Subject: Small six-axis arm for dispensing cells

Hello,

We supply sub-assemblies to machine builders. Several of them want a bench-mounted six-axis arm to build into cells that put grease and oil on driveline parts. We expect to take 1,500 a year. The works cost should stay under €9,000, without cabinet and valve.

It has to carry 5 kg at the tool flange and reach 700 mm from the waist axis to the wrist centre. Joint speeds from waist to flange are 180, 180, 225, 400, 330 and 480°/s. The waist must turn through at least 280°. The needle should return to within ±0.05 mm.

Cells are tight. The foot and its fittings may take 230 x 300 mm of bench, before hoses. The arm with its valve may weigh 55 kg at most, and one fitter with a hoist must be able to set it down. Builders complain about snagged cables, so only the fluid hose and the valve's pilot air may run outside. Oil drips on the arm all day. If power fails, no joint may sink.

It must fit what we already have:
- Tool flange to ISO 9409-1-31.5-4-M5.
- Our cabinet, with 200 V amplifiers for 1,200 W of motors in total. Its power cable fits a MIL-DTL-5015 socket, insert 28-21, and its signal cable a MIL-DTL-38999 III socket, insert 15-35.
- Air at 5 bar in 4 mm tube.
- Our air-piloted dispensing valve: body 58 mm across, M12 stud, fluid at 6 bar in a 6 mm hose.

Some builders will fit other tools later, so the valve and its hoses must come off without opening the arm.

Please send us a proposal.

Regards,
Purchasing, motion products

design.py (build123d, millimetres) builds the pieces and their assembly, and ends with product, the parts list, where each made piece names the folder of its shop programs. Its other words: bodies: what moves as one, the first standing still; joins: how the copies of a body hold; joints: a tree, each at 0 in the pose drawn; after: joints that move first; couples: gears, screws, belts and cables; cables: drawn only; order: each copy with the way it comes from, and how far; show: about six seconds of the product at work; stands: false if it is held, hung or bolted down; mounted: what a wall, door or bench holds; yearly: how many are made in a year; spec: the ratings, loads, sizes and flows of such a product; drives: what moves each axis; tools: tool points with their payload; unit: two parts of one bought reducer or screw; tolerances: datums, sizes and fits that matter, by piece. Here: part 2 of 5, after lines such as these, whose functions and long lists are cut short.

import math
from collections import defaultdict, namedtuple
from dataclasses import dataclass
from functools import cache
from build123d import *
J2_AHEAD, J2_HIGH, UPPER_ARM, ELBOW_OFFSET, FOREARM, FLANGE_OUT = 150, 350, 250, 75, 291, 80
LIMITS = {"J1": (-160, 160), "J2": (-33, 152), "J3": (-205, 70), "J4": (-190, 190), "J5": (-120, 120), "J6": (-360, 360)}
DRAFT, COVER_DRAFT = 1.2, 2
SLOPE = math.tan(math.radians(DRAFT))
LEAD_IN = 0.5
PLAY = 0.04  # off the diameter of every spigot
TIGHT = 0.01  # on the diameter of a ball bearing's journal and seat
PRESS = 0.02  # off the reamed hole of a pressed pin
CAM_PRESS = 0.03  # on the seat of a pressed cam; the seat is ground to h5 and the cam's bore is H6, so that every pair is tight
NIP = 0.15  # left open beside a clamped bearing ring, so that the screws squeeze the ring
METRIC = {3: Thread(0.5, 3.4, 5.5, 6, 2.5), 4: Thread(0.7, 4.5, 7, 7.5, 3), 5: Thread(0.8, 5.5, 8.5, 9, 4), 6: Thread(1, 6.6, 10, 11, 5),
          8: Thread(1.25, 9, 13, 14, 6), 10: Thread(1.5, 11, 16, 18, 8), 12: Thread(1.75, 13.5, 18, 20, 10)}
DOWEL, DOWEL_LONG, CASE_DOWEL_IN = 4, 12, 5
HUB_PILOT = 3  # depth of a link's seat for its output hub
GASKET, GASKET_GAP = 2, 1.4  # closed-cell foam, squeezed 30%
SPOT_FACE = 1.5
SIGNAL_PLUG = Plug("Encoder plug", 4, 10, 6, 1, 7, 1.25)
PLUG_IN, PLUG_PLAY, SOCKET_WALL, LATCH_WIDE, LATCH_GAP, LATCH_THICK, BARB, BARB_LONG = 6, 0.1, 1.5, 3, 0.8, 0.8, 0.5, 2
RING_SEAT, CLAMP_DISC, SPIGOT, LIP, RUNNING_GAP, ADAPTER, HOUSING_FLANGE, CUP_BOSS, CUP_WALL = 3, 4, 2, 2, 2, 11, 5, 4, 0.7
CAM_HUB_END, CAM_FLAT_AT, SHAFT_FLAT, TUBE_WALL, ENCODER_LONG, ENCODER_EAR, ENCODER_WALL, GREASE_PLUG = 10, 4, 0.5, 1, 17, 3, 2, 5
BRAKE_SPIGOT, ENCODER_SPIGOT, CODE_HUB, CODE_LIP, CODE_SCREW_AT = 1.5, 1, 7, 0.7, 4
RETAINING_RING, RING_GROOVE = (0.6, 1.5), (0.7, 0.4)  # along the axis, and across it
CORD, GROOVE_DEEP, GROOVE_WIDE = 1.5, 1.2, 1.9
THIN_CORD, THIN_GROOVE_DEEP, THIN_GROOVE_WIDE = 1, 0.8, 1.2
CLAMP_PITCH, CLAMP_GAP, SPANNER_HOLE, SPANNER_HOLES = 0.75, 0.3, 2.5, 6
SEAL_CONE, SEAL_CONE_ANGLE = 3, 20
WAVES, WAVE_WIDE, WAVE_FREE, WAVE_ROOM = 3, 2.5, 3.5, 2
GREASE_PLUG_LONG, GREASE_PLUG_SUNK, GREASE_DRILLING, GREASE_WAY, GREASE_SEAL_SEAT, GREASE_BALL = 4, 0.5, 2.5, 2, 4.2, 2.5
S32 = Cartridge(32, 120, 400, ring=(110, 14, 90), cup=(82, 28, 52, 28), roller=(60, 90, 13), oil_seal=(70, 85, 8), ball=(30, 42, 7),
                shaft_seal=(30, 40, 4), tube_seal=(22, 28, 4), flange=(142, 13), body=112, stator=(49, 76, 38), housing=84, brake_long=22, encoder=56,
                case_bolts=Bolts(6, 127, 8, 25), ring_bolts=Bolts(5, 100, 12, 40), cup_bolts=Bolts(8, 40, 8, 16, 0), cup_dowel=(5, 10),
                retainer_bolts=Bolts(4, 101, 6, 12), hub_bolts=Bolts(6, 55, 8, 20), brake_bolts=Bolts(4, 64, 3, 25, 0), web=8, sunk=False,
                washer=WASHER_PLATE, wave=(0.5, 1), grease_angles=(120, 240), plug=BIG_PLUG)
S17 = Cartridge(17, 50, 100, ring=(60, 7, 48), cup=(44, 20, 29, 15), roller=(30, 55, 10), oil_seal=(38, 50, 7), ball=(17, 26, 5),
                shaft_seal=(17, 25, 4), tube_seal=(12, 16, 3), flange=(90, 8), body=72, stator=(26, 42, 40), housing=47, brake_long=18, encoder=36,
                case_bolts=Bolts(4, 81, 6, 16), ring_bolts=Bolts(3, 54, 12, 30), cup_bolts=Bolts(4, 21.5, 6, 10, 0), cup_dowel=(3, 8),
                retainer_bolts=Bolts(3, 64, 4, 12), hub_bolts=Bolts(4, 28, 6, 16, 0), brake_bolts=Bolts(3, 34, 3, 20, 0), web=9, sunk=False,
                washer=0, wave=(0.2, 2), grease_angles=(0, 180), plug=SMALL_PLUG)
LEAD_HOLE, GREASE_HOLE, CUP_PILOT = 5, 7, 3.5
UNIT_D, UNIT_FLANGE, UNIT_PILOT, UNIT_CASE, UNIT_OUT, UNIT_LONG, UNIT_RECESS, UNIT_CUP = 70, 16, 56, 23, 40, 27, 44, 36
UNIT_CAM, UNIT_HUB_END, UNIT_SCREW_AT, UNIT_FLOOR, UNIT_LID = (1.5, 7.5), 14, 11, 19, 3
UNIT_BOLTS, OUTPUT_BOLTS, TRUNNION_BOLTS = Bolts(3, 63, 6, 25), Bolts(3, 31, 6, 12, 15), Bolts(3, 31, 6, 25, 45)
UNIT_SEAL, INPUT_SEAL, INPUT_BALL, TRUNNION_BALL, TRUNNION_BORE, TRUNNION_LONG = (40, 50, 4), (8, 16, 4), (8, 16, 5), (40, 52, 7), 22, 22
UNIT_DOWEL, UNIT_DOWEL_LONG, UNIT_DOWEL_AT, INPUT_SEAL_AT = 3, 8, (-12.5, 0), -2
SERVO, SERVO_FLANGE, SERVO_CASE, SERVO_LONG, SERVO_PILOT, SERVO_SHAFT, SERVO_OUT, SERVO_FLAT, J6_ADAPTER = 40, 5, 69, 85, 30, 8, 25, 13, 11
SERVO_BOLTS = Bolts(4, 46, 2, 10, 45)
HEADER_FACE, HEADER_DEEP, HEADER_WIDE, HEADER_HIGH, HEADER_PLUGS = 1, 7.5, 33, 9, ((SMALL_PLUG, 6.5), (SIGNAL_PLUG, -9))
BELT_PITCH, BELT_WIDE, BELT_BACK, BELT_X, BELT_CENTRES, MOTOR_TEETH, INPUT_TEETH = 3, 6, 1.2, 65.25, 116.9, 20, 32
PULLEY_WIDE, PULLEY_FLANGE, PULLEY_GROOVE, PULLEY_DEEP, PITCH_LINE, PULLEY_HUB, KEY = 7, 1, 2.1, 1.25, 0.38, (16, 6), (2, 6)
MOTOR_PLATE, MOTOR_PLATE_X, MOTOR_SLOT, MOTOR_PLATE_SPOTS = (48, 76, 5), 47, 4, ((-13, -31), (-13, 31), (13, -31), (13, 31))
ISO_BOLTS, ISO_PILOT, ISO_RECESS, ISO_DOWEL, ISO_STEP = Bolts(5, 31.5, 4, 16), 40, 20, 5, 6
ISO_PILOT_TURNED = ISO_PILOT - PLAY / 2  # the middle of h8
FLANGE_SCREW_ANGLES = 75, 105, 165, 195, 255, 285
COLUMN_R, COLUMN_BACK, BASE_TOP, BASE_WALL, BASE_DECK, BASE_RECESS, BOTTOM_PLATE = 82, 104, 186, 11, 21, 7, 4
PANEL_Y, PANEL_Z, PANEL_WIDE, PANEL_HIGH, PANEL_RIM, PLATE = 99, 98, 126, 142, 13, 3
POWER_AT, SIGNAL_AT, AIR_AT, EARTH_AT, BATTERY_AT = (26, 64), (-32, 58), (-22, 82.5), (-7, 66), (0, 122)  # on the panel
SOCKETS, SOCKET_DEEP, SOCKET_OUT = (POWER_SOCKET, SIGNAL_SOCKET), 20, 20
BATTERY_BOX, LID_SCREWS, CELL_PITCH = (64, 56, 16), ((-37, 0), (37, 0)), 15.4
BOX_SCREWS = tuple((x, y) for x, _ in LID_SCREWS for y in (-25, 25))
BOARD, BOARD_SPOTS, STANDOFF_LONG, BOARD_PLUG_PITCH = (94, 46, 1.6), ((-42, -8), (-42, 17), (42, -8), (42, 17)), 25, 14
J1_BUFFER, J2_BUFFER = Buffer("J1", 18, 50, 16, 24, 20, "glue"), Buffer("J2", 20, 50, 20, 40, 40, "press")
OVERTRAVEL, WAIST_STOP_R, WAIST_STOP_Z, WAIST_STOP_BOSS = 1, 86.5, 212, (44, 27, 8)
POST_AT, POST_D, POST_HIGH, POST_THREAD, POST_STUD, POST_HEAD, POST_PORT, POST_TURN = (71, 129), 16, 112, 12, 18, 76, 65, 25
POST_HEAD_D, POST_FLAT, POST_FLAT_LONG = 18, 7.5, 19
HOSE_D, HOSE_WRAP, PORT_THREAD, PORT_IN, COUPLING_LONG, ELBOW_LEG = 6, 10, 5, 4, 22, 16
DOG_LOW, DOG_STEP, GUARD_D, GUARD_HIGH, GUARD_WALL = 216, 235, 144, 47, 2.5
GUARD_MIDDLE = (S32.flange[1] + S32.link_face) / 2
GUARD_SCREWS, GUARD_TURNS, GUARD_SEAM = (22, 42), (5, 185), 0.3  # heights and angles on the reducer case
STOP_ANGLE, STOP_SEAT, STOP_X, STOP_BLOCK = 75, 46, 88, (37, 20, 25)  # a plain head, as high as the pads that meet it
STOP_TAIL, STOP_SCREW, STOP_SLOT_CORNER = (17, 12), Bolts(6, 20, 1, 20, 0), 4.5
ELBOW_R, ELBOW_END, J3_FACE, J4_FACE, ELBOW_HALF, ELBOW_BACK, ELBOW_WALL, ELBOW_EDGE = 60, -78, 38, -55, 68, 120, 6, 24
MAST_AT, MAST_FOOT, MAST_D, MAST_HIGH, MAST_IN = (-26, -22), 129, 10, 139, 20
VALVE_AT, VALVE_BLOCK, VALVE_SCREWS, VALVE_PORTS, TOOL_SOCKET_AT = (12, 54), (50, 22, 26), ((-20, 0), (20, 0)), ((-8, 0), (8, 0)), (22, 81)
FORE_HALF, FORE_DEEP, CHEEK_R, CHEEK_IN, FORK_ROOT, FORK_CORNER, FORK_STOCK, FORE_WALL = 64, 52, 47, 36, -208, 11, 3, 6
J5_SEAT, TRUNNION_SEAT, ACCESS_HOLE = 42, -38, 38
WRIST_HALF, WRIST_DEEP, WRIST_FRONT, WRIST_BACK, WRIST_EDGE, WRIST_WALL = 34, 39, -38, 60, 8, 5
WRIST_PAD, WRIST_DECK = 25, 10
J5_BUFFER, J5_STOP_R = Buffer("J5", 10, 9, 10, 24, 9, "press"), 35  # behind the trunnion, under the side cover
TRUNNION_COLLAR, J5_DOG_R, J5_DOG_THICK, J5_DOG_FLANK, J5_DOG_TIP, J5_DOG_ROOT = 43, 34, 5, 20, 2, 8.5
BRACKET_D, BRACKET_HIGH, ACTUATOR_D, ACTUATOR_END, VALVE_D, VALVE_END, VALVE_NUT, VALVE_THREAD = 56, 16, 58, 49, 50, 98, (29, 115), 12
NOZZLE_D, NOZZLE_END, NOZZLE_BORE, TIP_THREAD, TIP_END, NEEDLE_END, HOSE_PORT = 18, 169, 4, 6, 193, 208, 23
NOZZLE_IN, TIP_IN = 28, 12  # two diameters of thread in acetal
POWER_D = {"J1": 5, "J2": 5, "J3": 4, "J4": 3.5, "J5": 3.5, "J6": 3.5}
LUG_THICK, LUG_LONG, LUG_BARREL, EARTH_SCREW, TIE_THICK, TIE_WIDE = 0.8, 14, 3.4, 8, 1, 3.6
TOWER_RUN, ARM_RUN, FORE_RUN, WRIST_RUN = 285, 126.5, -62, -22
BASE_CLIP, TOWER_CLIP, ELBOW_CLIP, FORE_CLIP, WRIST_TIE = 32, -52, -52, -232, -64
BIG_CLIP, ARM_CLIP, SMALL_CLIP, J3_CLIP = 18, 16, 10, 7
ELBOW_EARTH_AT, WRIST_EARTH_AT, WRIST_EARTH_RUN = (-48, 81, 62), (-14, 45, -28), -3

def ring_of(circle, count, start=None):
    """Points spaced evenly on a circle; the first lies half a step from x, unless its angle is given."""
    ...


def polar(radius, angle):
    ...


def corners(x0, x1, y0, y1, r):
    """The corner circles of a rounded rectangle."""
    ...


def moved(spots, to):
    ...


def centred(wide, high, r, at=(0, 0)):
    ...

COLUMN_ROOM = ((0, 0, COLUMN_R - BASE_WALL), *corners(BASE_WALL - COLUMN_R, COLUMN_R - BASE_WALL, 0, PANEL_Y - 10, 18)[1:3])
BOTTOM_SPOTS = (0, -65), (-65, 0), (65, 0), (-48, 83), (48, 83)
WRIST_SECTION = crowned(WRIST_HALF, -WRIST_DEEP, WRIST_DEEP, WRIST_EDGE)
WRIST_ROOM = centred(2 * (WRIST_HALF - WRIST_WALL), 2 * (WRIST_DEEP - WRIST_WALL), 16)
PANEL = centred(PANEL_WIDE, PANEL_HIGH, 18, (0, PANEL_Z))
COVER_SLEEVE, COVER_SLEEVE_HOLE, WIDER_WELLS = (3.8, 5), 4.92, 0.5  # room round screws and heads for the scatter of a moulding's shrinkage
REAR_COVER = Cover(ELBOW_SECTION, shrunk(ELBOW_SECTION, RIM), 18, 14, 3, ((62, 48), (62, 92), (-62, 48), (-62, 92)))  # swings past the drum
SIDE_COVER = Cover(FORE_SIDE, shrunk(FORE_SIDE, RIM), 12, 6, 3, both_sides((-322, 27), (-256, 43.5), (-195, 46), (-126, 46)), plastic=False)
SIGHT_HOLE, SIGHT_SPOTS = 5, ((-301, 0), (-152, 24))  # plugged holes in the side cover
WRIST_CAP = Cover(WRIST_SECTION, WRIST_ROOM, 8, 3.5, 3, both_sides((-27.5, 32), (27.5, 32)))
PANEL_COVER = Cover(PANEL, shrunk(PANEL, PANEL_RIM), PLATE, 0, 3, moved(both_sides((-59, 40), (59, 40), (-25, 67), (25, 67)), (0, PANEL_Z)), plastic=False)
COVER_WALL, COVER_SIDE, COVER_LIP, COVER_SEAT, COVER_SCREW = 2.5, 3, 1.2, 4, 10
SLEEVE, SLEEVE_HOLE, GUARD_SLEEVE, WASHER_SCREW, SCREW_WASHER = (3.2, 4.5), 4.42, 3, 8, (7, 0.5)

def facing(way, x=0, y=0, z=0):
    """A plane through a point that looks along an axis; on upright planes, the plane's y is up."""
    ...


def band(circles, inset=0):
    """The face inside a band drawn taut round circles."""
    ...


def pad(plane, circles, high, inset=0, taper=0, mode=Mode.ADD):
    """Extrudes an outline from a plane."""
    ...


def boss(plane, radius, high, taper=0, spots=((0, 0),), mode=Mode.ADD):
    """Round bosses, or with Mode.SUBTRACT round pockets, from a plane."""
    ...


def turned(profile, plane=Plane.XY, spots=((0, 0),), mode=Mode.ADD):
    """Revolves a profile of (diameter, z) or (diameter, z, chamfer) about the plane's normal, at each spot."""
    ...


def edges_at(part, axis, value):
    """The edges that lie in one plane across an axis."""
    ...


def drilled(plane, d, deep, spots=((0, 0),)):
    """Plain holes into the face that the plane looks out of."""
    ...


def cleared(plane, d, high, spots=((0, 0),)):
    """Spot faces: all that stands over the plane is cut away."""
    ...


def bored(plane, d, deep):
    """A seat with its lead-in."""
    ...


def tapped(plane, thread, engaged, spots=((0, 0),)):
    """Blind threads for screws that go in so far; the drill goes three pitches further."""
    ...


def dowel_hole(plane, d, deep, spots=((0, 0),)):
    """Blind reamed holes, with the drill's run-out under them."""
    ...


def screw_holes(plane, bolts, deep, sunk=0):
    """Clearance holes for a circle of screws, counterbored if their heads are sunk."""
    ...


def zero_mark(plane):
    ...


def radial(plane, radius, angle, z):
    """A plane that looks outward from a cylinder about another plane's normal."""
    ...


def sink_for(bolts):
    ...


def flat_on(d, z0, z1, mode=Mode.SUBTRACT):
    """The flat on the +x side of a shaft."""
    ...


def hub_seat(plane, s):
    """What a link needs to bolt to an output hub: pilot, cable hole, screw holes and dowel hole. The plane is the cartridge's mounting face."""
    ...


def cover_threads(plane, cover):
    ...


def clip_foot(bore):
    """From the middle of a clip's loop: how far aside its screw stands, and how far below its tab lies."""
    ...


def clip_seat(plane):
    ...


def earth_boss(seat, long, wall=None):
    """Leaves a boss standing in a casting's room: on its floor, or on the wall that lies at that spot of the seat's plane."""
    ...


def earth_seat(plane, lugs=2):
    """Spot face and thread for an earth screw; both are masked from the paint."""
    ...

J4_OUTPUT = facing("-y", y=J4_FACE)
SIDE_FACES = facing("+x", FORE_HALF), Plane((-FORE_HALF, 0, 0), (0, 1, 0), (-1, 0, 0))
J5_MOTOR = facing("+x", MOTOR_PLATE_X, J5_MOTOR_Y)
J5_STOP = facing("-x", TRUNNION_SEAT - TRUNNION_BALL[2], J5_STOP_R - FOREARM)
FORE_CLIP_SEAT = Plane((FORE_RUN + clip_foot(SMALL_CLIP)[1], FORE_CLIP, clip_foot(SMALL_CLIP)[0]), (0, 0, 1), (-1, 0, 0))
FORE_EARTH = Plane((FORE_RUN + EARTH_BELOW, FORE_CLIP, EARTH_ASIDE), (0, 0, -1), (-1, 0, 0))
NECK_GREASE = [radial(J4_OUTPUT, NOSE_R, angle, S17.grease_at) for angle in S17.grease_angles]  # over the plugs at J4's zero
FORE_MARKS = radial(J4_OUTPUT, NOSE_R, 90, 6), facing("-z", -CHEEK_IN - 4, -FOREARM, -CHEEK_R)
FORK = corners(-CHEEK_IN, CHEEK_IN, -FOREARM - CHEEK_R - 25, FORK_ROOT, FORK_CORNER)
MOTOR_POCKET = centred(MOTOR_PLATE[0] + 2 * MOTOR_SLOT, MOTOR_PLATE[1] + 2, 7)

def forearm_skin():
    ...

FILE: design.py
@cache
def forearm_room():
    web = J4_FACE - S17.hub_face - S17.web - SPOT_FACE
    left_floor = TRUNNION_SEAT - TRUNNION_BALL[2] - SPOT_FACE
    with BuildPart() as room:
        pad(facing("+x", J5_SEAT + SPOT_FACE), SIDE_COVER.window, FORE_HALF - J5_SEAT - SPOT_FACE)
        pad(facing("+x", J5_SEAT), corners(-215, -90, -60, 60, 5), MOTOR_PLATE_X + SPOT_FACE - J5_SEAT, mode=Mode.SUBTRACT)
        pad(J5_MOTOR.offset(-20), centred(SERVO + 8, SERVO + 6, 5), 25)
        middle = corners(FORK_ROOT + FORE_WALL + 1, web, FORE_WALL - FORE_DEEP, FORE_DEEP - FORE_WALL, 10)
        pad(facing("+x", -50), middle, 50 + CHEEK_IN + 2)
        fillet(max(room.faces().filter_by(Plane.YZ), key=lambda f: -abs(f.center().X - CHEEK_IN - 2)).outer_wire().edges(), 3)
        pad(facing("+x", -FORE_HALF), SIDE_COVER.window, FORE_HALF + left_floor)
        boss(FORE_CLIP_SEAT.offset(SPOT_FACE), 6, -15, -5, mode=Mode.SUBTRACT)
        earth_boss(FORE_EARTH, 18, (-8, 0))
    return room.part


def forearm_neck(mouth=0):
    """The hollow in which the J4 cartridge turns, as a profile."""
    wide, narrow = S17.flange[0] + 4, S17.body + 12
    return [(0, mouth), (wide, mouth), (wide, 16), (narrow, S17.link_face, 3), (0, S17.link_face)]


def make_forearm():
    with BuildPart() as fore:
        add(forearm_skin())
        add(forearm_room(), mode=Mode.SUBTRACT)
        turned(forearm_neck(), J4_OUTPUT, mode=Mode.SUBTRACT)
        pad(facing("+z", z=-60), FORK, 120, mode=Mode.SUBTRACT)
        cleared(hub_seat(J4_OUTPUT, S17), ACCESS_HOLE, 100)
        seat = facing("+x", J5_SEAT, -FOREARM)
        cleared(seat, UNIT_D + 1, 3)
        bored(seat, UNIT_PILOT, 8)
        drilled(seat, UNIT_BOLTS.thread, 8, UNIT_BOLTS.spots)
        pivot = facing("-x", TRUNNION_SEAT - TRUNNION_BALL[2], -FOREARM)
        cleared(pivot, 2 * (J5_DOG_R + 1), 3)  # room for the stop dog
        bored(pivot, TRUNNION_BALL[1] - TIGHT, 12)  # in line with the reducer's pilot; the reducer's bearing locates the wrist
        cleared(J5_STOP, J5_BUFFER.d + 2, 3)
        drilled(J5_STOP, J5_BUFFER.shank - PRESS, J5_BUFFER.sunk)
        pad(J5_MOTOR, MOTOR_POCKET, 3, mode=Mode.SUBTRACT)
        drilled(J5_MOTOR, 4, 10, MOTOR_PLATE_SPOTS)
        for face in SIDE_FACES:
            cover_threads(face, SIDE_COVER)
        clip_seat(FORE_CLIP_SEAT)
        earth_seat(FORE_EARTH)
        for hole in NECK_GREASE:
            drilled(hole.offset(1), GREASE_HOLE, 10)
        for mark in FORE_MARKS:
            zero_mark(mark)
    return fore.part


WRIST_NOSE, WRIST_CAP_FACE = facing("-y", y=WRIST_FRONT), facing("+y", y=WRIST_BACK)
J5_OUTPUT, TRUNNION_FACE = facing("-x", J5_SEAT + UNIT_FLANGE), facing("-x", HUB_PILOT - WRIST_HALF)
J6_UNIT, WRIST_EARTH = WRIST_NOSE.offset(UNIT_LID), facing("+y", *WRIST_EARTH_AT)
WRIST_MARKS = facing("-z", WRIST_EDGE - WRIST_HALF, 0, (WRIST_HALF - WRIST_EDGE) * SLOPE - WRIST_DEEP), radial(WRIST_NOSE, WRIST_DEEP, 270, -4)


@cache
def wrist_skin():
    with BuildPart() as skin:
        pad(facing("+y", y=WRIST_FRONT), WRIST_SECTION, WRIST_BACK - WRIST_FRONT)
    return skin.part


@cache
def wrist_room():
    with BuildPart() as room:
        pad(facing("+y", y=WRIST_FRONT + WRIST_DECK), WRIST_ROOM, WRIST_BACK - WRIST_FRONT - WRIST_DECK)
        fillet(edges_at(room, Axis.Y, WRIST_FRONT + WRIST_DECK), 2)
        boss(facing("+x", WRIST_PAD - 1), 22, 10, -20, mode=Mode.SUBTRACT)
        boss(facing("-x", -WRIST_PAD), 22, 10, -20, mode=Mode.SUBTRACT)
        earth_boss(WRIST_EARTH, 16, (0, -7))
    return room.part


def make_wrist_housing():
    with BuildPart() as wrist:
        add(wrist_skin())
        add(wrist_room(), mode=Mode.SUBTRACT)
        bored(WRIST_NOSE, UNIT_PILOT, WRIST_DECK + 0.5)
        tapped(WRIST_NOSE, UNIT_BOLTS.thread, UNIT_BOLTS.long - UNIT_FLANGE - UNIT_LID, UNIT_BOLTS.spots)
        bored(facing("+x", WRIST_HALF), UNIT_OUT, HUB_PILOT)
        bored(facing("-x", -WRIST_HALF), TRUNNION_BALL[0], HUB_PILOT)
        drilled(TRUNNION_FACE, TRUNNION_BORE, 10)
        drilled(TRUNNION_FACE, TRUNNION_BOLTS.thread, 10, TRUNNION_BOLTS.spots)
        drilled(TRUNNION_FACE, 6.5, WRIST_HALF - HUB_PILOT + WRIST_PAD, OUTPUT_BOLTS.spots)  # the driver's way to the J5 screws
        screw_holes(facing("-x", WRIST_PAD), OUTPUT_BOLTS, 10)
        cleared(J5_OUTPUT.offset(UNIT_LONG), UNIT_DOWEL + PLAY, 10, [UNIT_DOWEL_AT])
        cover_threads(WRIST_CAP_FACE, WRIST_CAP)
        earth_seat(WRIST_EARTH, lugs=1)
        for mark in WRIST_MARKS:
            zero_mark(mark)
    return wrist.part


# ---------------------------------------------------------------- Covers, gaskets and plates

def cover_skin(cover):
    """A cover's outside, with the wells of its screws."""
    with BuildPart() as skin:
        pad(Plane.XY, cover.outline, cover.high, taper=COVER_DRAFT)
        fillet(edges_at(skin, Axis.Z, cover.high), cover.edge)
        boss(Plane.XY.offset(COVER_SEAT), (METRIC[cover.screw].sink + cover.wider_wells) / 2, cover.high, -1.5, cover.spots, Mode.SUBTRACT)
    return skin.part


def gasket_room(cover, high, play=0):
    """Inside a cover's lip, and inside the lands on which its screws clamp."""
    rim, land = band(cover.outline).outer_wire(), METRIC[cover.screw].head / 2 + play
    with BuildPart(mode=Mode.PRIVATE) as room:
        pad(Plane.XY, cover.outline, high, inset=COVER_LIP + play)
        for x, y in cover.spots:
            edge = rim.closest_points((x, y, 0))[0]
            pad(Plane.XY, ((x, y, land), (edge.X, edge.Y, land)), high, mode=Mode.SUBTRACT)
    return room.part


def shell_of(cover):
    with BuildPart(mode=Mode.PRIVATE) as room:
        pad(Plane.XY, cover.outline, cover.high - COVER_WALL, inset=COVER_SIDE, taper=3)
        fillet(edges_at(room, Axis.Z, cover.high - COVER_WALL), cover.edge - COVER_WALL)
        boss(Plane.XY, METRIC[cover.screw].sink / 2 + 2, cover.high, -3, cover.spots, Mode.SUBTRACT)
    add(cover_skin(cover))
    add(room.part, mode=Mode.SUBTRACT)
    if cover.plastic:
        pad(Plane.XY, cover.outline, GASKET_GAP, inset=COVER_LIP, mode=Mode.SUBTRACT)
        cleared(Plane.XY, COVER_SLEEVE_HOLE, COVER_SEAT, cover.spots)
    else:
        add(gasket_room(cover, GASKET_GAP), mode=Mode.SUBTRACT)
        boss(Plane.XY.offset(COVER_SEAT), METRIC[cover.screw].clear / 2, -COVER_SEAT, -1, cover.spots, Mode.SUBTRACT)


def make_cover(cover):
    with BuildPart() as lid:
        shell_of(cover)
    return lid.part


def make_side_cover():
    with BuildPart() as lid:
        shell_of(SIDE_COVER)
        boss(Plane.XY.offset(SIDE_COVER.high), SIGHT_HOLE / 2, -COVER_WALL, -COVER_DRAFT, SIGHT_SPOTS, Mode.SUBTRACT)
    return lid.part


def make_rear_cover():
    with BuildPart() as lid:
        shell_of(REAR_COVER)
        top = Plane.XY.offset(REAR_COVER.high)
        drilled(top, METRIC[3].clear, COVER_WALL, moved(VALVE_SCREWS, VALVE_AT))
        drilled(top, 12, COVER_WALL, moved(VALVE_PORTS, VALVE_AT))
        drilled(top, 12.4, COVER_WALL, [TOOL_SOCKET_AT])
    return lid.part


def make_gasket(cover):
    with BuildPart() as gasket:
        add(gasket_room(cover, GASKET, 0.2))
        pad(Plane.XY, cover.window, GASKET, inset=0.5, mode=Mode.SUBTRACT)
    return gasket.part


GUARD_AXIS, GUARD_SEAT = facing("+y", 0, -GUARD_HIGH, -GUARD_SEAM), S32.body / 2 - GUARD_SEAM + GUARD_SLEEVE
GUARD_SPOTS = [(0, z - GUARD_MIDDLE) for z in GUARD_SCREWS]


def guard_skin():
    with BuildPart() as skin:
        pad(Plane.XY, centred(2 * GUARD_D, GUARD_HIGH, 5), GUARD_D, taper=0.6)
        boss(GUARD_AXIS, GUARD_D / 2, 2 * GUARD_HIGH, mode=Mode.INTERSECT)
        boss(Plane.XY.offset(GUARD_SEAT), METRIC[3].sink / 2, 20, -1, GUARD_SPOTS, Mode.SUBTRACT)
    return skin.part


def make_waist_guard():
    """One of two half shells, which come off sideways."""
    with BuildPart() as room:
        boss(GUARD_AXIS, GUARD_D / 2 - GUARD_WALL, 2 * GUARD_HIGH)
        boss(Plane.XY.offset(GUARD_SEAT - 5), METRIC[3].sink / 2 + 1.5, 20, -1, GUARD_SPOTS, Mode.SUBTRACT)
        boss(GUARD_AXIS, S32.body / 2, 2 * GUARD_HIGH)
    with BuildPart() as guard:
        add(guard_skin())
        add(room.part, mode=Mode.SUBTRACT)
        cleared(Plane.XY, SLEEVE_HOLE, GUARD_SEAT, GUARD_SPOTS)
    return guard.part


def make_stop_block():
    (long, wide, high), (tail, tail_high) = STOP_BLOCK, STOP_TAIL
    with BuildPart() as stop:  # the walls of its slot in the upper arm take the blow, and its screw holds it down
        Box(long, wide, high, align=(Align.CENTER, Align.CENTER, Align.MIN))
        with Locations((long / 2, 0, tail_high)):
            Box(tail, wide, high, align=(Align.MAX, Align.CENTER, Align.MIN), mode=Mode.SUBTRACT)
        screw_holes(Plane.XY.offset(tail_high), STOP_SCREW, tail_high, sink_for(STOP_SCREW))
    return stop.part


def make_j1_stop_pin():
    _, shank, sunk, neck, _, high, _ = J1_BUFFER
    with BuildPart() as pin:  # a cone leads from shank to neck, so that it bends without a notch
        turned([(0, 0), (shank - PLAY, 0, 1), (shank - PLAY, sunk - 3), (neck, sunk), (neck, sunk + high, 1), (0, sunk + high)])
    return pin.part


def make_washer_plate(s):
    bolts = s.hub_bolts
    with BuildPart() as plate:  # spreads the hub screws' preload over the casting
        with BuildSketch():
            Circle(bolts.circle / 2 + 1.5 * bolts.thread)
            Circle(bolts.circle / 2 - 1.5 * bolts.thread, mode=Mode.SUBTRACT)
        extrude(amount=s.washer)
        screw_holes(Plane.XY.offset(s.washer), bolts, s.washer)
    return plate.part


STANDOFF_HOLE = 4.2


def make_connector_plate():
    with BuildPart() as plate:
        pad(Plane.XY, PANEL, PLATE)
        cleared(Plane.XY, METRIC[PANEL_COVER.screw].clear, PLATE, PANEL_COVER.spots)
        for socket in SOCKETS:
            cleared(Plane.XY, socket.rear + 1, PLATE, [socket.at])
            cleared(Plane.XY, socket.bolts.thread, PLATE, moved(socket.bolts.spots, socket.at))
        cleared(Plane.XY, 10.5, PLATE, [AIR_AT])
        cleared(Plane.XY, 4, PLATE, [EARTH_AT])
        pad(Plane.XY, centred(BATTERY_BOX[0] + 1, BATTERY_BOX[1] + 1, 2, BATTERY_AT), PLATE, mode=Mode.SUBTRACT)
        cleared(Plane.XY, 3, PLATE, moved(LID_SCREWS + BOX_SCREWS, BATTERY_AT))
        cleared(Plane.XY, STANDOFF_HOLE, PLATE, moved(BOARD_SPOTS, BATTERY_AT))
    return plate.part


def make_bottom_plate():
    with BuildPart() as plate:  # without a gasket, so that the valves' exhaust leaves here
        pad(Plane.XY, COLUMN_ROOM, BOTTOM_PLATE)
        cleared(Plane.XY, METRIC[4].clear, BOTTOM_PLATE, BOTTOM_SPOTS)
        cleared(Plane.XY, 4, BOTTOM_PLATE, [(clip_foot(BIG_CLIP)[0], BASE_CLIP)])
    return plate.part


def make_motor_plate():
    wide, high, thick = MOTOR_PLATE
    with BuildPart() as plate:  # slides on its slots to tension the belt
        with BuildSketch():
            RectangleRounded(wide, high, 6)
            Circle(SERVO_PILOT / 2 + 0.15, mode=Mode.SUBTRACT)
            with Locations(*MOTOR_PLATE_SPOTS):
                SlotCenterToCenter(MOTOR_SLOT, METRIC[4].clear, mode=Mode.SUBTRACT)
        extrude(amount=thick)
        cleared(Plane.XY, SERVO_BOLTS.thread, thick, SERVO_BOLTS.spots)
    return plate.part


def make_encoder_board():
    with BuildPart() as board:
        Box(*BOARD, align=(Align.CENTER, Align.CENTER, Align.MIN))
        cleared(Plane.XY, 3.2, BOARD[2], BOARD_SPOTS)
    return board.part


# ---------------------------------------------------------------- Turned pieces of the joint cartridges; profiles are (diameter, z, chamfer)

C = LEAD_IN


def down(z):
    """A plane that looks along -z and keeps x."""
    return Plane((0, 0, z), (1, 0, 0), (0, 0, -1))


def grease_ports(s):
    """Inlet and outlet; J1's both lie under one half of the waist guard. Drillings lead from the inlet through case, rigid ring and adapter
    to the motor's side of the cam, so that new grease fills the cam's bearing and must pass the teeth on its way to the outlet."""
    return [radial(Plane.XY, s.body / 2, angle, s.grease_at) for angle in s.grease_angles]


def grease_cross_hole(s):
    """Mouth and depth of the adapter's radial drilling, which a pressed ball shuts."""
    rim = (s.ring[0] - 0.5) / 2
    return radial(Plane.XY, rim, s.grease_angles[0], s.adapter_back + 4), rim - math.hypot(*s.grease_mouth) + GREASE_WAY


def guard_threads(s):
    return [radial(Plane.XY, s.body / 2, turn, z) for turn in GUARD_TURNS for z in GUARD_SCREWS if s is S32]


Groove = namedtuple("Groove", "seat root z")


def ring_grooves(s):
    """For retaining rings: behind the front bearing's outer ring, ahead of its inner ring, and behind the brake hub."""
    wide, deep = RING_GROOVE
    return (Groove(s.ball[1], s.ball[1] + 2 * deep, s.front_ball - wide), Groove(s.ball[0], s.ball[0] - 2 * deep, s.front_ball + s.ball[2]),
            Groove(s.shaft_tail, s.shaft_tail - 2 * deep, s.brake_hub_end - wide))


def grooved(groove):
    seat, root, z = groove
    ring(root, 2 * seat - root, z, z + RING_GROOVE[0], Mode.SUBTRACT)


def make_reducer_case(s):
    ring, seat, room, (flange, thick), top = s.ring[0], s.roller[1], s.cup[0] + 3, s.flange, s.case_top - NIP
    inlet, outlet = grease_ports(s)
    with BuildPart() as case:
        turned([(ring + 2 * GROOVE_WIDE, 0), (flange, 0, C), (flange, thick, 1), (s.body, thick), (s.body, top, C), (seat + 2 * GROOVE_WIDE, top),
                (seat + 2 * GROOVE_WIDE, s.case_top - GROOVE_DEEP), (seat, s.case_top - GROOVE_DEEP, 0.3), (seat, s.roller_at), (room, s.roller_at), (room, RING_SEAT),
                (ring, RING_SEAT), (ring, GROOVE_DEEP, 0.3), (ring + 2 * GROOVE_WIDE, GROOVE_DEEP)])
        screw_holes(Plane.XY.offset(thick), s.case_bolts, thick, s.sunk * sink_for(s.case_bolts))
        tapped(down(RING_SEAT), s.ring_bolts.thread, s.ring_bolts.long - HOUSING_FLANGE - ADAPTER - s.ring[1], s.ring_bolts.spots)
        lid = s.retainer_bolts
        tapped(Plane.XY.offset(top), lid.thread, lid.long + sink_for(lid) - (s.retainer_top - top), lid.spots)
        dowel_hole(down(0), DOWEL - PRESS, CASE_DOWEL_IN, [s.case_dowel_at])
        cleared(Plane.XY, GREASE_DRILLING, s.grease_at + 1, [s.grease_way])
        tapped(inlet, GREASE_PLUG, GREASE_PLUG_LONG + GREASE_PLUG_SUNK)
        drilled(outlet, GREASE_PLUG, s.body / 4)
        for spot in guard_threads(s):
            tapped(spot, 3, 5)
    return case.part


def make_bearing_retainer(s):
    spigot, lip, (_, seal, wide), top = s.roller[1] - PLAY, sum(s.roller[:2]) / 2 + 3, s.oil_seal, s.retainer_top
    with BuildPart() as retainer:
        turned([(lip, s.case_top - SPIGOT), (spigot, s.case_top - SPIGOT, 0.3), (spigot, s.case_top), (s.body, s.case_top, 0.3), (s.body, top, 0.3),
                (seal, top, C), (seal, top - wide), (lip, top - wide)])
        screw_holes(Plane.XY.offset(top), s.retainer_bolts, top - s.case_top, sink_for(s.retainer_bolts))
    return retainer.part


TUBE_STOP = 4  # the hub's lip over the end of the cable tube

def make_output_hub(s):
    journal, rim, pilot, foot, collar = s.roller[0] + TIGHT, s.oil_seal[0] - PLAY, s.cup[3] - PLAY, s.cup_end - CUP_PILOT, s.roller_at + s.roller[2]
    bore, face, seat = s.tube - 2 * TUBE_WALL, Plane.XY.offset(s.hub_face), down(s.cup_end)
    thread, root, relief = s.roller[0], s.roller[0] - 1.6 * CLAMP_PITCH, s.roller_at + 2 * CLAMP_PITCH
    cone, (dowel, dowel_long) = rim - 2 * SEAL_CONE * math.tan(math.radians(SEAL_CONE_ANGLE)), s.cup_dowel
    with BuildPart() as hub:  # the cup's boss lies on its solid end, and the collar's cone opens the oil seal's lip
        turned([(s.tube + 0.05, foot, 0.3), (pilot, foot, C), (pilot, s.cup_end), (thread, s.cup_end, C), (thread, s.roller_at), (root, s.roller_at),
                (root, relief), (journal, relief, 0.3), (journal, collar), (cone, collar), (rim, collar + SEAL_CONE),
                (rim, s.hub_face, 1), (bore, s.hub_face, 1), (bore, s.hub_face - TUBE_STOP), (s.tube + 0.05, s.hub_face - TUBE_STOP)])
        tapped(seat, s.cup_bolts.thread, s.cup_bolts.long - CUP_BOSS, s.cup_bolts.spots)
        dowel_hole(seat, dowel - PRESS, dowel_long - CUP_PILOT, [(x, -y) for x, y in s.cup_dowel_spots])
        tapped(face, s.hub_bolts.thread, s.hub_bolts.long - s.web - s.washer, s.hub_bolts.spots)
        dowel_hole(face, DOWEL - PRESS, DOWEL_LONG / 2, [s.dowel_at])
    return hub.part


def make_clamp_disc(s):
    thread, back = s.roller[0], s.cup_end + CLAMP_GAP
    with BuildPart() as disc:  # a ring nut on the hub's fine thread; it clamps the crossed roller's inner ring and stays clear of the cup
        turned([(thread, back), (s.clamp, back, 0.3), (s.clamp, s.roller_at, 0.3), (thread, s.roller_at)])
        drilled(down(back), SPANNER_HOLE, SPANNER_HOLE, ring_of((thread + s.clamp) / 2, SPANNER_HOLES))
    return disc.part


def make_cable_tube(s):
    inside, top = s.tube - 2 * TUBE_WALL, s.hub_face - TUBE_STOP
    with BuildPart() as tube:  # keeps the harness off the motor shaft; the tube seal's lip climbs its cone and runs on it
        turned([(inside, s.tube_end), (s.tube, s.tube_end, 0.3), (s.tube, top - 2), (s.tube - 2 * C, top), (inside, top)])
    return tube.part


def make_motor_adapter(s):
    rim, spigot, lip, recess = s.ring[0] - 0.5, s.stator[1] - PLAY, s.ball[0] + 5, s.ring_back - SPIGOT - GROOVE_DEEP
    seal_floor, ball_top = recess - s.shaft_seal[2], s.front_ball + s.ball[2]
    face, (cross_hole, deep) = Plane.XY.offset(s.ring_back), grease_cross_hole(s)
    with BuildPart() as adapter:
        turned([(s.ball_seat, s.adapter_nose, 0.3), (spigot, s.adapter_nose, C), (spigot, s.adapter_back), (rim, s.adapter_back, 0.3), (rim, s.ring_back, 0.3),
                (s.ring[2], s.ring_back, 0.3), (s.ring[2], recess), (s.shaft_seal[1], recess, C), (s.shaft_seal[1], seal_floor), (lip, seal_floor),
                (lip, ball_top), (s.ball_seat, ball_top)])
        grooved(ring_grooves(s)[0])
        screw_holes(face, s.ring_bolts, ADAPTER)
        drilled(face, GREASE_SEAL_SEAT, THIN_GROOVE_DEEP, [s.grease_way])
        drilled(face, GREASE_WAY, s.ring_back - cross_hole.origin.Z, [s.grease_way, s.grease_mouth])
        drilled(cross_hole, GREASE_BALL - PRESS, deep)
    return adapter.part


def make_motor_housing(s):
    rim, seat, lip, under, floor = s.ring[0] - 0.5, s.stator[1], s.ball[0] + 5, s.adapter_back - HOUSING_FLANGE, s.rear_ball + s.ball[2]
    spigot, end = s.brake_pilot - PLAY, s.housing_back - BRAKE_SPIGOT
    with BuildPart() as housing:
        turned([(lip, end, 0.3), (spigot, end, 0.3), (spigot, s.housing_back),
                (s.housing, s.housing_back, C), (s.housing, under), (rim, under, 0.3), (rim, s.adapter_back, 0.3),
                (seat, s.adapter_back, C), (seat, s.stator_at), (seat - 2, s.stator_at), (seat - 2, floor), (s.ball[1], floor, C),
                (s.ball[1], s.rear_ball - WAVE_ROOM), (lip, s.rear_ball - WAVE_ROOM)])
        screw_holes(Plane.XY.offset(s.adapter_back), s.ring_bolts, HOUSING_FLANGE)
        drilled(down(s.housing_back), s.brake_bolts.thread, floor - s.housing_back, s.brake_bolts.spots)
        drilled(down(s.housing_back), LEAD_HOLE, floor - s.housing_back, [s.lead_at])
    return housing.part


def make_motor_shaft(s):
    d, tail, bore, front, floor = s.ball[0], s.shaft_tail - PLAY, s.tube + 1, s.front_ball + s.ball[2], s.rear_ball + s.ball[2]
    collar, cam_seat = s.adapter_nose - RUNNING_GAP - 4, s.shaft_tail + CAM_PRESS
    with BuildPart() as shaft:
        turned([(bore, s.shaft_end, 0.3), (tail, s.shaft_end, 0.3), (tail, s.rear_ball), (d + TIGHT, s.rear_ball, 0.3), (d + TIGHT, floor),
                (d + 2 - PLAY, floor, 0.3), (d + 2 - PLAY, collar), (d + 3, collar), (d + 3, s.front_ball), (d + TIGHT, s.front_ball),
                (d + TIGHT, s.ring_back, 0.2), (cam_seat, s.ring_back), (cam_seat, CAM_HUB_END, 0.3), (bore, CAM_HUB_END, 0.3)])
        for groove in ring_grooves(s)[1:]:
            grooved(groove)
        flat_on(s.shaft_tail, CAM_FLAT_AT, CAM_HUB_END)
        flat_on(s.shaft_tail, s.shaft_end, s.housing_back - 1)
    return shaft.part


# ---------------------------------------------------------------- Turned pieces of the wrist and the dispenser

INPUT_BALL_AT, KEY_SUNK = -4, 1.2
KEY_SEAT = facing("+x", SERVO_SHAFT / 2 - KEY_SUNK, z=-9.8)
KEY_OUTLINE = (0, (KEY[0] - KEY[1]) / 2, KEY[0] / 2), (0, (KEY[1] - KEY[0]) / 2, KEY[0] / 2)
KEYWAY_TO = SERVO_SHAFT / 2 + 1


def make_input_cover():
    back = INPUT_BALL_AT - 1.2
    with BuildPart() as cover:
        turned([(12, back), (24, back, C), (24, -UNIT_LID), (UNIT_D, -UNIT_LID, 0.3), (UNIT_D, 0, 0.3), (UNIT_RECESS - PLAY, 0), (UNIT_RECESS - PLAY, 1, 0.3),
                (INPUT_BALL[1] - TIGHT, 1, 0.3), (INPUT_BALL[1] - TIGHT, INPUT_BALL_AT), (12, INPUT_BALL_AT)])
        screw_holes(Plane.XY, UNIT_BOLTS, UNIT_LID)
    return cover.part


def make_input_shaft():
    d, end, tip = SERVO_SHAFT, J5_SEAT + UNIT_FLANGE - MOTOR_PLATE_X - SERVO_OUT, UNIT_FLOOR + INPUT_BALL[2]
    with BuildPart() as shaft:
        turned([(0, end), (d - PLAY, end, 0.3), (d - PLAY, UNIT_HUB_END), (d + 2, UNIT_HUB_END), (d + 2, UNIT_FLOOR),
                (d + TIGHT / 2, UNIT_FLOOR), (d + TIGHT / 2, tip, 0.3), (0, tip)])
        pad(KEY_SEAT, KEY_OUTLINE, KEY[0], mode=Mode.SUBTRACT)
        flat_on(d, UNIT_SCREW_AT - 2.5, UNIT_SCREW_AT + 2.5)
    return shaft.part


def pulley_radius(teeth):
    return teeth * BELT_PITCH / (2 * math.pi) - PITCH_LINE


def toothed_rim(teeth):
    """For an HTD 3M belt; the flange lies on z = 0."""
    r, top = pulley_radius(teeth), PULLEY_FLANGE + PULLEY_WIDE
    turned([(SERVO_SHAFT, 0), (2 * r + 4, 0), (2 * r + 4, PULLEY_FLANGE), (2 * r, PULLEY_FLANGE), (2 * r, top), (SERVO_SHAFT, top, 0.3)])
    with BuildSketch(Plane.XY.offset(PULLEY_FLANGE), mode=Mode.PRIVATE) as grooves:
        with PolarLocations(r - PULLEY_DEEP + PULLEY_GROOVE / 2 + 1, teeth):
            SlotCenterToCenter(2, PULLEY_GROOVE)
    extrude(grooves.sketch, PULLEY_WIDE, mode=Mode.SUBTRACT)


def make_input_pulley():
    with BuildPart() as pulley:
        toothed_rim(INPUT_TEETH)
        Box(KEYWAY_TO, KEY[0], PULLEY_FLANGE + PULLEY_WIDE, align=(Align.MIN, Align.CENTER, Align.MIN), mode=Mode.SUBTRACT)
    return pulley.part


PULLEY_SCREW = facing("+x", PULLEY_HUB[0] / 2, z=-PULLEY_HUB[1] / 2)


def make_motor_pulley():
    hub, long = PULLEY_HUB
    with BuildPart() as pulley:
        toothed_rim(MOTOR_TEETH)
        turned([(SERVO_SHAFT, -long, 0.3), (hub, -long, 0.3), (hub, 0), (SERVO_SHAFT, 0)])
        drilled(PULLEY_SCREW, 3, hub / 2)
    return pulley.part


def j5_dog():
    """Outline of the trunnion's head. Its lug points to the tool, and the lug's flanks meet the J5 buffer just past each limit."""
    rim, to_buffer = TRUNNION_COLLAR / 2, 180 - LIMITS["J5"][1] - OVERTRAVEL
    aside = J5_STOP_R * math.sin(math.radians(to_buffer - J5_DOG_FLANK)) - J5_BUFFER.d / 2
    flank = [(*polar(out, J5_DOG_FLANK + math.degrees(math.asin((aside - r) / out))), r)
             for out, r in ((J5_DOG_R - J5_DOG_TIP + 0.05, J5_DOG_TIP), (rim + J5_DOG_ROOT + 0.1, -J5_DOG_ROOT))]
    return (0, 0, J5_DOG_R), *flank, (0, 0, rim), *((x, -y, r) for x, y, r in flank[::-1])


def make_trunnion():
    collar = HUB_PILOT - WRIST_HALF - TRUNNION_SEAT + TRUNNION_BALL[2]
    d, start, neck = TRUNNION_BALL[0], collar - TRUNNION_BALL[2], TRUNNION_LONG - J5_DOG_THICK
    with BuildPart() as trunnion:
        turned([(TRUNNION_BORE, 0, C), (d - PLAY, 0, C), (d - PLAY, start - 1), (d + TIGHT, start), (d + TIGHT, collar), (TRUNNION_COLLAR, collar),
                (TRUNNION_COLLAR, neck), (TRUNNION_BORE, neck)])
        pad(Plane.XY.offset(neck), j5_dog(), J5_DOG_THICK)
        bored(Plane.XY.offset(TRUNNION_LONG), TRUNNION_BORE, J5_DOG_THICK)
        screw_holes(Plane.XY.offset(TRUNNION_LONG), TRUNNION_BOLTS, TRUNNION_LONG, TRUNNION_BOLTS.thread)
    return trunnion.part


def make_j6_adapter():
    seal_floor = INPUT_SEAL_AT - INPUT_SEAL[2]
    with BuildPart() as adapter:  # only its rim is anodised, so that the wrist housing's earth reaches the motor and the reducer
        turned([(SERVO_PILOT, -J6_ADAPTER, C), (UNIT_PILOT - PLAY, -J6_ADAPTER, C), (UNIT_PILOT - PLAY, -UNIT_LID), (UNIT_D, -UNIT_LID, 0.3), (UNIT_D, 0, 0.3),
                (UNIT_RECESS - PLAY, 0), (UNIT_RECESS - PLAY, 1, 0.3), (INPUT_SEAL[1], 1, C), (INPUT_SEAL[1], seal_floor), (12, seal_floor),
                (12, 3 - J6_ADAPTER), (SERVO_PILOT, 3 - J6_ADAPTER)])
        screw_holes(Plane.XY, UNIT_BOLTS, UNIT_LID)
        tapped(down(-J6_ADAPTER), SERVO_BOLTS.thread, SERVO_BOLTS.long - SERVO_FLANGE, [(x, -y) for x, y in SERVO_BOLTS.spots])
    return adapter.part


FLANGE_THICK = FLANGE_OUT + WRIST_FRONT - UNIT_LID - UNIT_LONG
FLANGE_SCREWS = [polar(OUTPUT_BOLTS.circle / 2, a) for a in FLANGE_SCREW_ANGLES]
ISO_DOWEL_AT = ISO_BOLTS.circle / 2, 0
FLANGE_MARK = radial(Plane.XY, UNIT_PILOT / 2, 270, -10)


def make_tool_flange():
    skirt = -FLANGE_THICK - HUB_PILOT
    with BuildPart() as flange:  # ISO 9409-1-31.5-4-M5
        turned([(0, -FLANGE_THICK), (UNIT_OUT, -FLANGE_THICK), (UNIT_OUT, skirt, C), (UNIT_PILOT, skirt, C), (UNIT_PILOT, -ISO_STEP, C),
                (ISO_PILOT_TURNED, -ISO_STEP), (ISO_PILOT_TURNED, 0, 0.3), (ISO_RECESS, 0, C), (ISO_RECESS, -ISO_STEP), (0, -ISO_STEP)])
        drilled(Plane.XY, 14, FLANGE_THICK)
        drilled(Plane.XY, ISO_BOLTS.thread, FLANGE_THICK, ISO_BOLTS.spots)
        dowel_hole(Plane.XY, ISO_DOWEL, 6, [ISO_DOWEL_AT])
        dowel_hole(down(-FLANGE_THICK), UNIT_DOWEL + PLAY, UNIT_DOWEL_LONG / 2, [UNIT_DOWEL_AT])
        zero_mark(FLANGE_MARK)
        drilled(Plane.XY, METRIC[3].clear, FLANGE_THICK, FLANGE_SCREWS)
        drilled(Plane.XY, METRIC[3].sink, FLANGE_THICK / 2, FLANGE_SCREWS)
    return flange.part


BRACKET_SINK = 8


def make_tool_bracket():
    with BuildPart() as bracket:  # mates with ISO 9409-1-31.5-4-M5
        turned([(VALVE_THREAD, -4), (ISO_RECESS - PLAY, -4, C), (ISO_RECESS - PLAY, 0), (BRACKET_D, 0, 1), (BRACKET_D, BRACKET_HIGH, 1), (VALVE_THREAD, BRACKET_HIGH)])
        screw_holes(Plane.XY.offset(BRACKET_HIGH), ISO_BOLTS, BRACKET_HIGH, BRACKET_SINK)
        dowel_hole(down(0), ISO_DOWEL + PLAY, DOWEL_LONG / 2, [ISO_DOWEL_AT])
    return bracket.part


def stud(thread, long):
    """The profile of a threaded end below z = 0, from its tip to its relief."""
    pitch = METRIC[thread].pitch
    root = thread - 1.6 * pitch
    return [(thread, -long, 0.7 * pitch), (thread, -2 * pitch), (root, -2 * pitch), (root, 0)]


def make_nozzle():
    long = NOZZLE_END - VALVE_NUT[1]
    with BuildPart() as nozzle:
        turned([(NOZZLE_BORE, -NOZZLE_IN), *stud(VALVE_THREAD, NOZZLE_IN), (NOZZLE_D, 0, C), (NOZZLE_D, long, 1), (NOZZLE_BORE, long)])
        tapped(Plane.XY.offset(long), TIP_THREAD, TIP_IN)
    return nozzle.part


def make_hose_mast():
    with BuildPart() as mast:
        turned([(0, -MAST_IN), (MAST_D - PLAY, -MAST_IN, C), (MAST_D - PLAY, 0), (MAST_D, 0), (MAST_D, MAST_HIGH, 0.3), (0, MAST_HIGH)])
        tapped(Plane.XY.offset(MAST_HIGH), 4, 6)
    return mast.part


def make_hose_post():
    with BuildPart() as post:
        turned([(0, -POST_STUD), *stud(POST_THREAD, POST_STUD), (POST_D, 0, 0.3), (POST_D, POST_HIGH, 0.3), (0, POST_HIGH)])
        tapped(Plane.XY.offset(POST_HIGH), POST_THREAD, POST_STUD)
    return post.part


POST_PORTS = [radial(Plane.XY, POST_FLAT, angle, POST_PORT) for angle in (0, 90)]  # the second takes the cell's supply
POST_PASSAGE, POST_PORT_DEEP = 10, 5.2


def make_post_head():
    with BuildPart() as head:
        turned([(0, -POST_STUD), *stud(POST_THREAD, POST_STUD), (POST_HEAD_D, 0, 1), (POST_HEAD_D, POST_HEAD, 3), (0, POST_HEAD)])
        for port in POST_PORTS:
            with Locations(port.location * Pos(0, POST_HEAD - POST_PORT)):  # the flat on which the coupling's O-ring seals
                Box(POST_HEAD_D, POST_FLAT_LONG, 3, align=(Align.CENTER, Align.MAX, Align.MIN), mode=Mode.SUBTRACT)
            drilled(port, PORT_THREAD, POST_PORT_DEEP)
            drilled(port, PORT_THREAD - METRIC[PORT_THREAD].pitch, POST_PASSAGE)
    return head.part


# ---------------------------------------------------------------- Bought pieces

def ring(inside, outside, z0, z1, mode=Mode.ADD):
    turned([(inside, z0), (outside, z0), (outside, z1), (inside, z1)], mode=mode)


def hexagon(across, z0, z1, mode=Mode.ADD):
    extrude(Face(Wire.make_polygon([(*spot, z0) for spot in ring_of(across / math.cos(math.pi / 6), 6, 0)])), z1 - z0, dir=(0, 0, 1), mode=mode)


def make_screw(thread, long):
    t = METRIC[thread]
    with BuildPart() as screw:
        turned([(0, -long), (thread, -long, 0.6 * t.pitch), (thread, 0), (t.head, 0), (t.head, thread, thread / 10), (0, thread)])
        hexagon(t.key, 0.45 * thread, thread, Mode.SUBTRACT)
    return screw.part


def make_washer_screw():
    washer, thick = SCREW_WASHER
    with BuildPart() as screw:
        add(Pos(0, 0, thick) * make_screw(3, WASHER_SCREW))
        ring(0, washer, 0, thick)
    return screw.part


def make_sleeve(bore, d, long):
    with BuildPart() as sleeve:  # takes the screw's preload past the plastic; knurl left off
        turned([(bore, 0), (d, 0, 0.15), (d, long), (bore, long)])
    return sleeve.part


def make_button_screw():
    with BuildPart() as screw:
        turned([(0, -10), (4, -10, 0.4), (4, 0), (7.6, 0), (7.6, 0.3), (6.9, 0.9), (3.1, 2.2), (0, 2.2)])
        hexagon(2.5, 0.9, 2.2, Mode.SUBTRACT)
    return screw.part


def make_set_screw(thread, long):
    with BuildPart() as screw:
        turned([(0, -long), (thread, -long, 0.12 * thread), (thread, 0), (0, 0)])
        hexagon(thread / 2, -0.4 * thread, 0, Mode.SUBTRACT)
    return screw.part


def make_nut(thread, across, high):
    with BuildPart() as nut:
        hexagon(across, 0, high)
        cleared(Plane.XY, thread, high)
    return nut.part


def make_pin(d, long):
    with BuildPart() as pin:
        turned([(0, 0), (d, 0, 0.4), (d, long, 0.4), (0, long)])
    return pin.part


def make_key():
    with BuildPart() as key:
        pad(Plane.XY, KEY_OUTLINE, KEY[0])
    return key.part


LINER = 0.25


def make_tube_liner(s):
    outside = s.tube - 2 * TUBE_WALL - PLAY
    with BuildPart() as liner:
        ring(outside - 2 * LINER, outside, s.tube_end, s.hub_face)
        ring(outside - 2 * LINER, s.tube, s.tube_end - 1, s.tube_end)
    return liner.part


def make_trunnion_bush():
    with BuildPart() as bush:
        ring(TRUNNION_BORE - 1.6, TRUNNION_BORE - PLAY, WRIST_PAD - WRIST_HALF + HUB_PILOT, TRUNNION_LONG)
        ring(TRUNNION_BORE - 1.6, TRUNNION_BORE + 2.5, TRUNNION_LONG, TRUNNION_LONG + 1)
    return bush.part


def make_blanking_plug(hole, long):
    with BuildPart() as plug:
        turned([(0, 1.2), (hole + 3, 1.2, 0.6), (hole + 3, 0), (hole + 0.6, 0), (hole + 0.6, -long, 1), (hole - 4, -long), (hole - 4, 0), (0, 0)])
    return plug.part


def make_wave_washer(s):
    """Preloads the motor's bearings. Squeezed from WAVE_FREE to WAVE_ROOM, the three sizes give 62, 49 and 43 N, and three quarters of that
    in the deepest room that the tolerances leave."""
    outside, thick = s.ball[1] / 2 - 0.25, math.prod(s.wave)
    inside, rise = outside - WAVE_WIDE, WAVE_ROOM + 0.3 - thick
    with BuildPart() as washer:  # as fitted, with its nested turns as one strip
        rims = [Edge.make_spline([Vector(*polar(r, a), z + rise * math.sin(math.radians(WAVES * a / 2)) ** 2) for a in range(0, 360, 10)], periodic=True)
                for r, z in ((inside, 0), (outside, 0), (outside, thick), (inside, thick))]
        add(Solid(Shell([Face.make_surface_from_curves(a, b) for a, b in zip(rims, rims[1:] + rims[:1])])))
    return washer.part


def make_retaining_ring(groove):
    thick, wide = RETAINING_RING
    with BuildPart() as spiral:
        ring(groove.root, groove.root + math.copysign(2 * wide, groove.seat - groove.root), 0, thick)
        Box(groove.seat, 2, 2 * thick, align=(Align.MIN, Align.CENTER, Align.CENTER), mode=Mode.SUBTRACT)
    return spiral.part


def make_earth_lug():
    """A ring terminal whose barrel points along x."""
    with BuildPart() as lug:  # teeth left off
        pad(Plane.XY, ((0, 0, 4), (8, 0, 1.5)), LUG_THICK)
        boss(facing("+x", 8, 0, LUG_BARREL / 2 + 0.1), LUG_BARREL / 2, LUG_LONG - 8)
        cleared(Plane.XY, 4.3, LUG_THICK)
    return lug.part


def make_motor_tie():
    *motor, last = centred(SERVO, SERVO, 4)
    circles = (*motor, *((WRIST_RUN, y, POWER_D["J6"] / 2) for _, y in HEADER_PLUGS), last)
    with BuildPart() as tie:  # straps a wrist motor's leads to it, so that the twist of the joint before stops short of the plugs
        pad(Plane.XY.offset(-TIE_WIDE / 2), circles, TIE_WIDE, inset=-TIE_THICK)
        with Locations((0, SERVO / 2 + 2)):
            Box(4, 4, TIE_WIDE + 2)
        pad(Plane.XY.offset(-TIE_WIDE), circles, 2 * TIE_WIDE, mode=Mode.SUBTRACT)
    return tie.part


def make_standoff():
    with BuildPart() as standoff:
        ring(3, STANDOFF_HOLE, 0, STANDOFF_LONG)
    return standoff.part


def make_o_ring(bore, cord=CORD):
    with BuildPart() as seal:
        Torus((bore + cord) / 2, cord / 2)
    return seal.part


def make_grease_ball():
    with BuildPart() as ball:
        Sphere(GREASE_BALL / 2)
    return ball.part


def make_lip_seal(bore, outside, wide):
    heel, back = bore + min(3, 0.4 * (outside - bore)), outside - min(2, 0.3 * (outside - bore))
    with BuildPart() as seal:  # its rubber rim is 0.2 over the seat's size, and its lip 0.3 under the shaft's
        turned([(back, 0), (outside + 0.2, 0), (outside + 0.2, wide), (bore + 1, wide), (bore - 0.3, 1.5), (bore - 0.3, 0.5), (heel, 0.5), (heel, wide - 1.5), (back, wide - 1.5)])
    return seal.part


def ball_row(bore, outside, wide, play=0, mode=Mode.ADD):
    with Locations((0, 0, wide / 2)):
        Torus((bore + outside) / 4, 0.14 * (outside - bore) + play, mode=mode)


def make_inner_ring(bore, outside, wide):
    with BuildPart() as inner:  # with its row of balls
        ring(bore, bore + 0.32 * (outside - bore), 0, wide)
        ball_row(bore, outside, wide)
    return inner.part


def make_outer_ring(bore, outside, wide):
    inside = bore + 0.32 * (outside - bore) + 0.4
    with BuildPart() as outer:
        turned([(inside, 0), (outside, 0, 0.3), (outside, wide, 0.3), (inside, wide)])
        ball_row(bore, outside, wide, PLAY, Mode.SUBTRACT)
    return outer.part


def make_roller_inner(bore, outside, wide):
    pitch, roller = (bore + outside) / 2, 0.3 * wide
    with BuildPart() as inner:  # with its row of crossed rollers
        turned([(bore, 0, C), (pitch - 0.1, 0), (pitch - 0.1, wide / 2 - roller), (pitch - 0.1 + 2 * roller, wide / 2), (pitch - 0.1, wide / 2 + roller),
                (pitch - 0.1, wide), (bore, wide, C)])
    return inner.part


def make_roller_outer(bore, outside, wide):
    pitch, roller = (bore + outside) / 2, 0.3 * wide
    with BuildPart() as outer:
        turned([(pitch, 0), (outside, 0, C), (outside, wide, C), (pitch, wide), (pitch, wide / 2 + roller), (pitch + 2 * roller, wide / 2), (pitch, wide / 2 - roller)])
    return outer.part


def make_circular_spline(s):
    outside, pilot, teeth, foot = s.ring[0] - PLAY, s.ring[2] - PLAY, s.cup[0] + 0.2, s.ring_back - SPIGOT
    with BuildPart() as spline:
        turned([(teeth, foot), (pilot, foot, 0.3), (pilot, s.ring_back), (outside, s.ring_back, 0.4), (outside, RING_SEAT, 0.4), (teeth, RING_SEAT)])
        screw_holes(Plane.XY.offset(RING_SEAT), s.ring_bolts, s.ring[1])
        drilled(Plane.XY.offset(RING_SEAT), GREASE_WAY, s.ring[1], [s.grease_way])
    return spline.part


def make_flexspline(s):
    teeth, _, hub, bore = s.cup
    inside, back = teeth - 1 - 2 * CUP_WALL, s.cup_end - 1
    with BuildPart() as cup:
        turned([(inside, s.ring_back), (teeth, s.ring_back), (teeth, RING_SEAT), (teeth - 1, RING_SEAT + 2), (teeth - 1, back), (hub, back), (hub, s.cup_end),
                (bore, s.cup_end), (bore, s.cup_end - CUP_BOSS), (hub, s.cup_end - CUP_BOSS), (hub, back - CUP_WALL), (inside, back - CUP_WALL)])
        screw_holes(Plane.XY.offset(s.cup_end), s.cup_bolts, CUP_BOSS)
        drilled(Plane.XY.offset(s.cup_end), s.cup_dowel[0] + PLAY / 2, CUP_BOSS, s.cup_dowel_spots)
    return cup.part


def wave_generator(bore, outside, cam, hub, hub_end):
    """The cam in its thin ball bearing, on a hub."""
    z0, z1 = cam
    race, balls = outside - 3, 0.78 * outside
    turned([(bore, z0, 0.1), (balls, z0), (balls, z0 + 1), (race, z0 + 1), (race, z0), (outside, z0, 0.3), (outside, z1, 0.3), (race, z1), (race, z1 - 1),
            (balls, z1 - 1), (balls, z1), (hub, z1), (hub, hub_end), (bore, hub_end)])


def make_wave_generator(s):
    with BuildPart() as cam:  # pressed on against the shaft's shoulder, and keyed by the flat in its bore
        wave_generator(s.shaft_tail, s.cup[0] - 1.2 - 2 * CUP_WALL, (s.ring_back, RING_SEAT), s.shaft_tail + 10, CAM_HUB_END + s.tube_seal[2])
        ring(0, s.shaft_tail + 2, CAM_FLAT_AT + 0.5, CAM_HUB_END)
        flatted_bore(s.shaft_tail, CAM_FLAT_AT + 0.5, CAM_HUB_END)
    return cam.part


def make_stator(s):
    bore, outside, long = s.stator
    with BuildPart() as stator:  # the stack between its potted end turns
        turned([(bore + 2, 0), (outside - PLAY, 0, C), (outside - PLAY, long - 4), (outside - 3, long - 4), (outside - 3, long, 1), (bore + 2, long),
                (bore + 2, long - 4), (bore, long - 4), (bore, 4), (bore + 2, 4)], Plane.XY.offset(s.stator_at))
    return stator.part


def make_magnet_rotor(s):
    with BuildPart() as rotor:
        ring(s.ball[0] + 2, s.stator[0] - 1, s.stator_at + 4, s.stator_at + s.stator[2] - 4)
    return rotor.part


def make_plug(plug):
    arm = plug.wide / 2 + LATCH_GAP
    back, catch = arm + LATCH_THICK, BARB_LONG - PLUG_IN
    with BuildPart() as housing:  # the latch is its key too
        with BuildSketch(Plane.XY.offset(-PLUG_IN)):
            Rectangle(plug.thick, plug.wide)
        extrude(amount=PLUG_IN + plug.long)
        chamfer(edges_at(housing, Axis.Z, -PLUG_IN), 0.3)
        with BuildSketch(Plane.XY.offset(-PLUG_IN)):
            with GridLocations(plug.pitch, plug.pitch, plug.rows, plug.ways):
                Rectangle(0.4 * plug.pitch, 0.4 * plug.pitch)
        extrude(amount=PLUG_IN - 1, mode=Mode.SUBTRACT)
        with BuildSketch(Plane.YZ):
            Polygon((arm, 0.2 - PLUG_IN), (back, 0.2 - PLUG_IN), (back + BARB, catch), (back, catch), (back, plug.long), (0, plug.long),
                    (0, plug.long - 1.5), (arm, plug.long - 1.5), align=None)
        extrude(amount=LATCH_WIDE / 2, both=True)
    return housing.part


def plug_socket(plane, plug):
    """The pocket for a plug, with the way and the catch for its latch."""
    back, beside = plug.wide / 2 + LATCH_GAP + LATCH_THICK + PLUG_PLAY / 2, (Align.CENTER, Align.MIN, Align.MIN)
    with Locations(plane.offset(-PLUG_IN)):  # pins left off
        Box(plug.thick + PLUG_PLAY, plug.wide + PLUG_PLAY, PLUG_IN, align=(Align.CENTER, Align.CENTER, Align.MIN), mode=Mode.SUBTRACT)
        Box(LATCH_WIDE + PLUG_PLAY, back, PLUG_IN, align=beside, mode=Mode.SUBTRACT)
        Box(LATCH_WIDE + PLUG_PLAY, back + BARB, BARB_LONG + PLUG_PLAY / 2, align=beside, mode=Mode.SUBTRACT)


def cartridge_sockets(s):
    """Of the motor, in the brake's back, and of the encoder."""
    return [(down(z).shift_origin((*at, z)), plug) for at, z, plug in ((s.power_at, s.brake_back, s.plug), (s.signal_at, s.encoder_back, SIGNAL_PLUG))]


SERVO_SOCKETS = [(Plane((HEADER_FACE, y, -SERVO_LONG - HEADER_HIGH / 2), (0, 0, 1), (-1, 0, 0)), plug) for plug, y in HEADER_PLUGS]
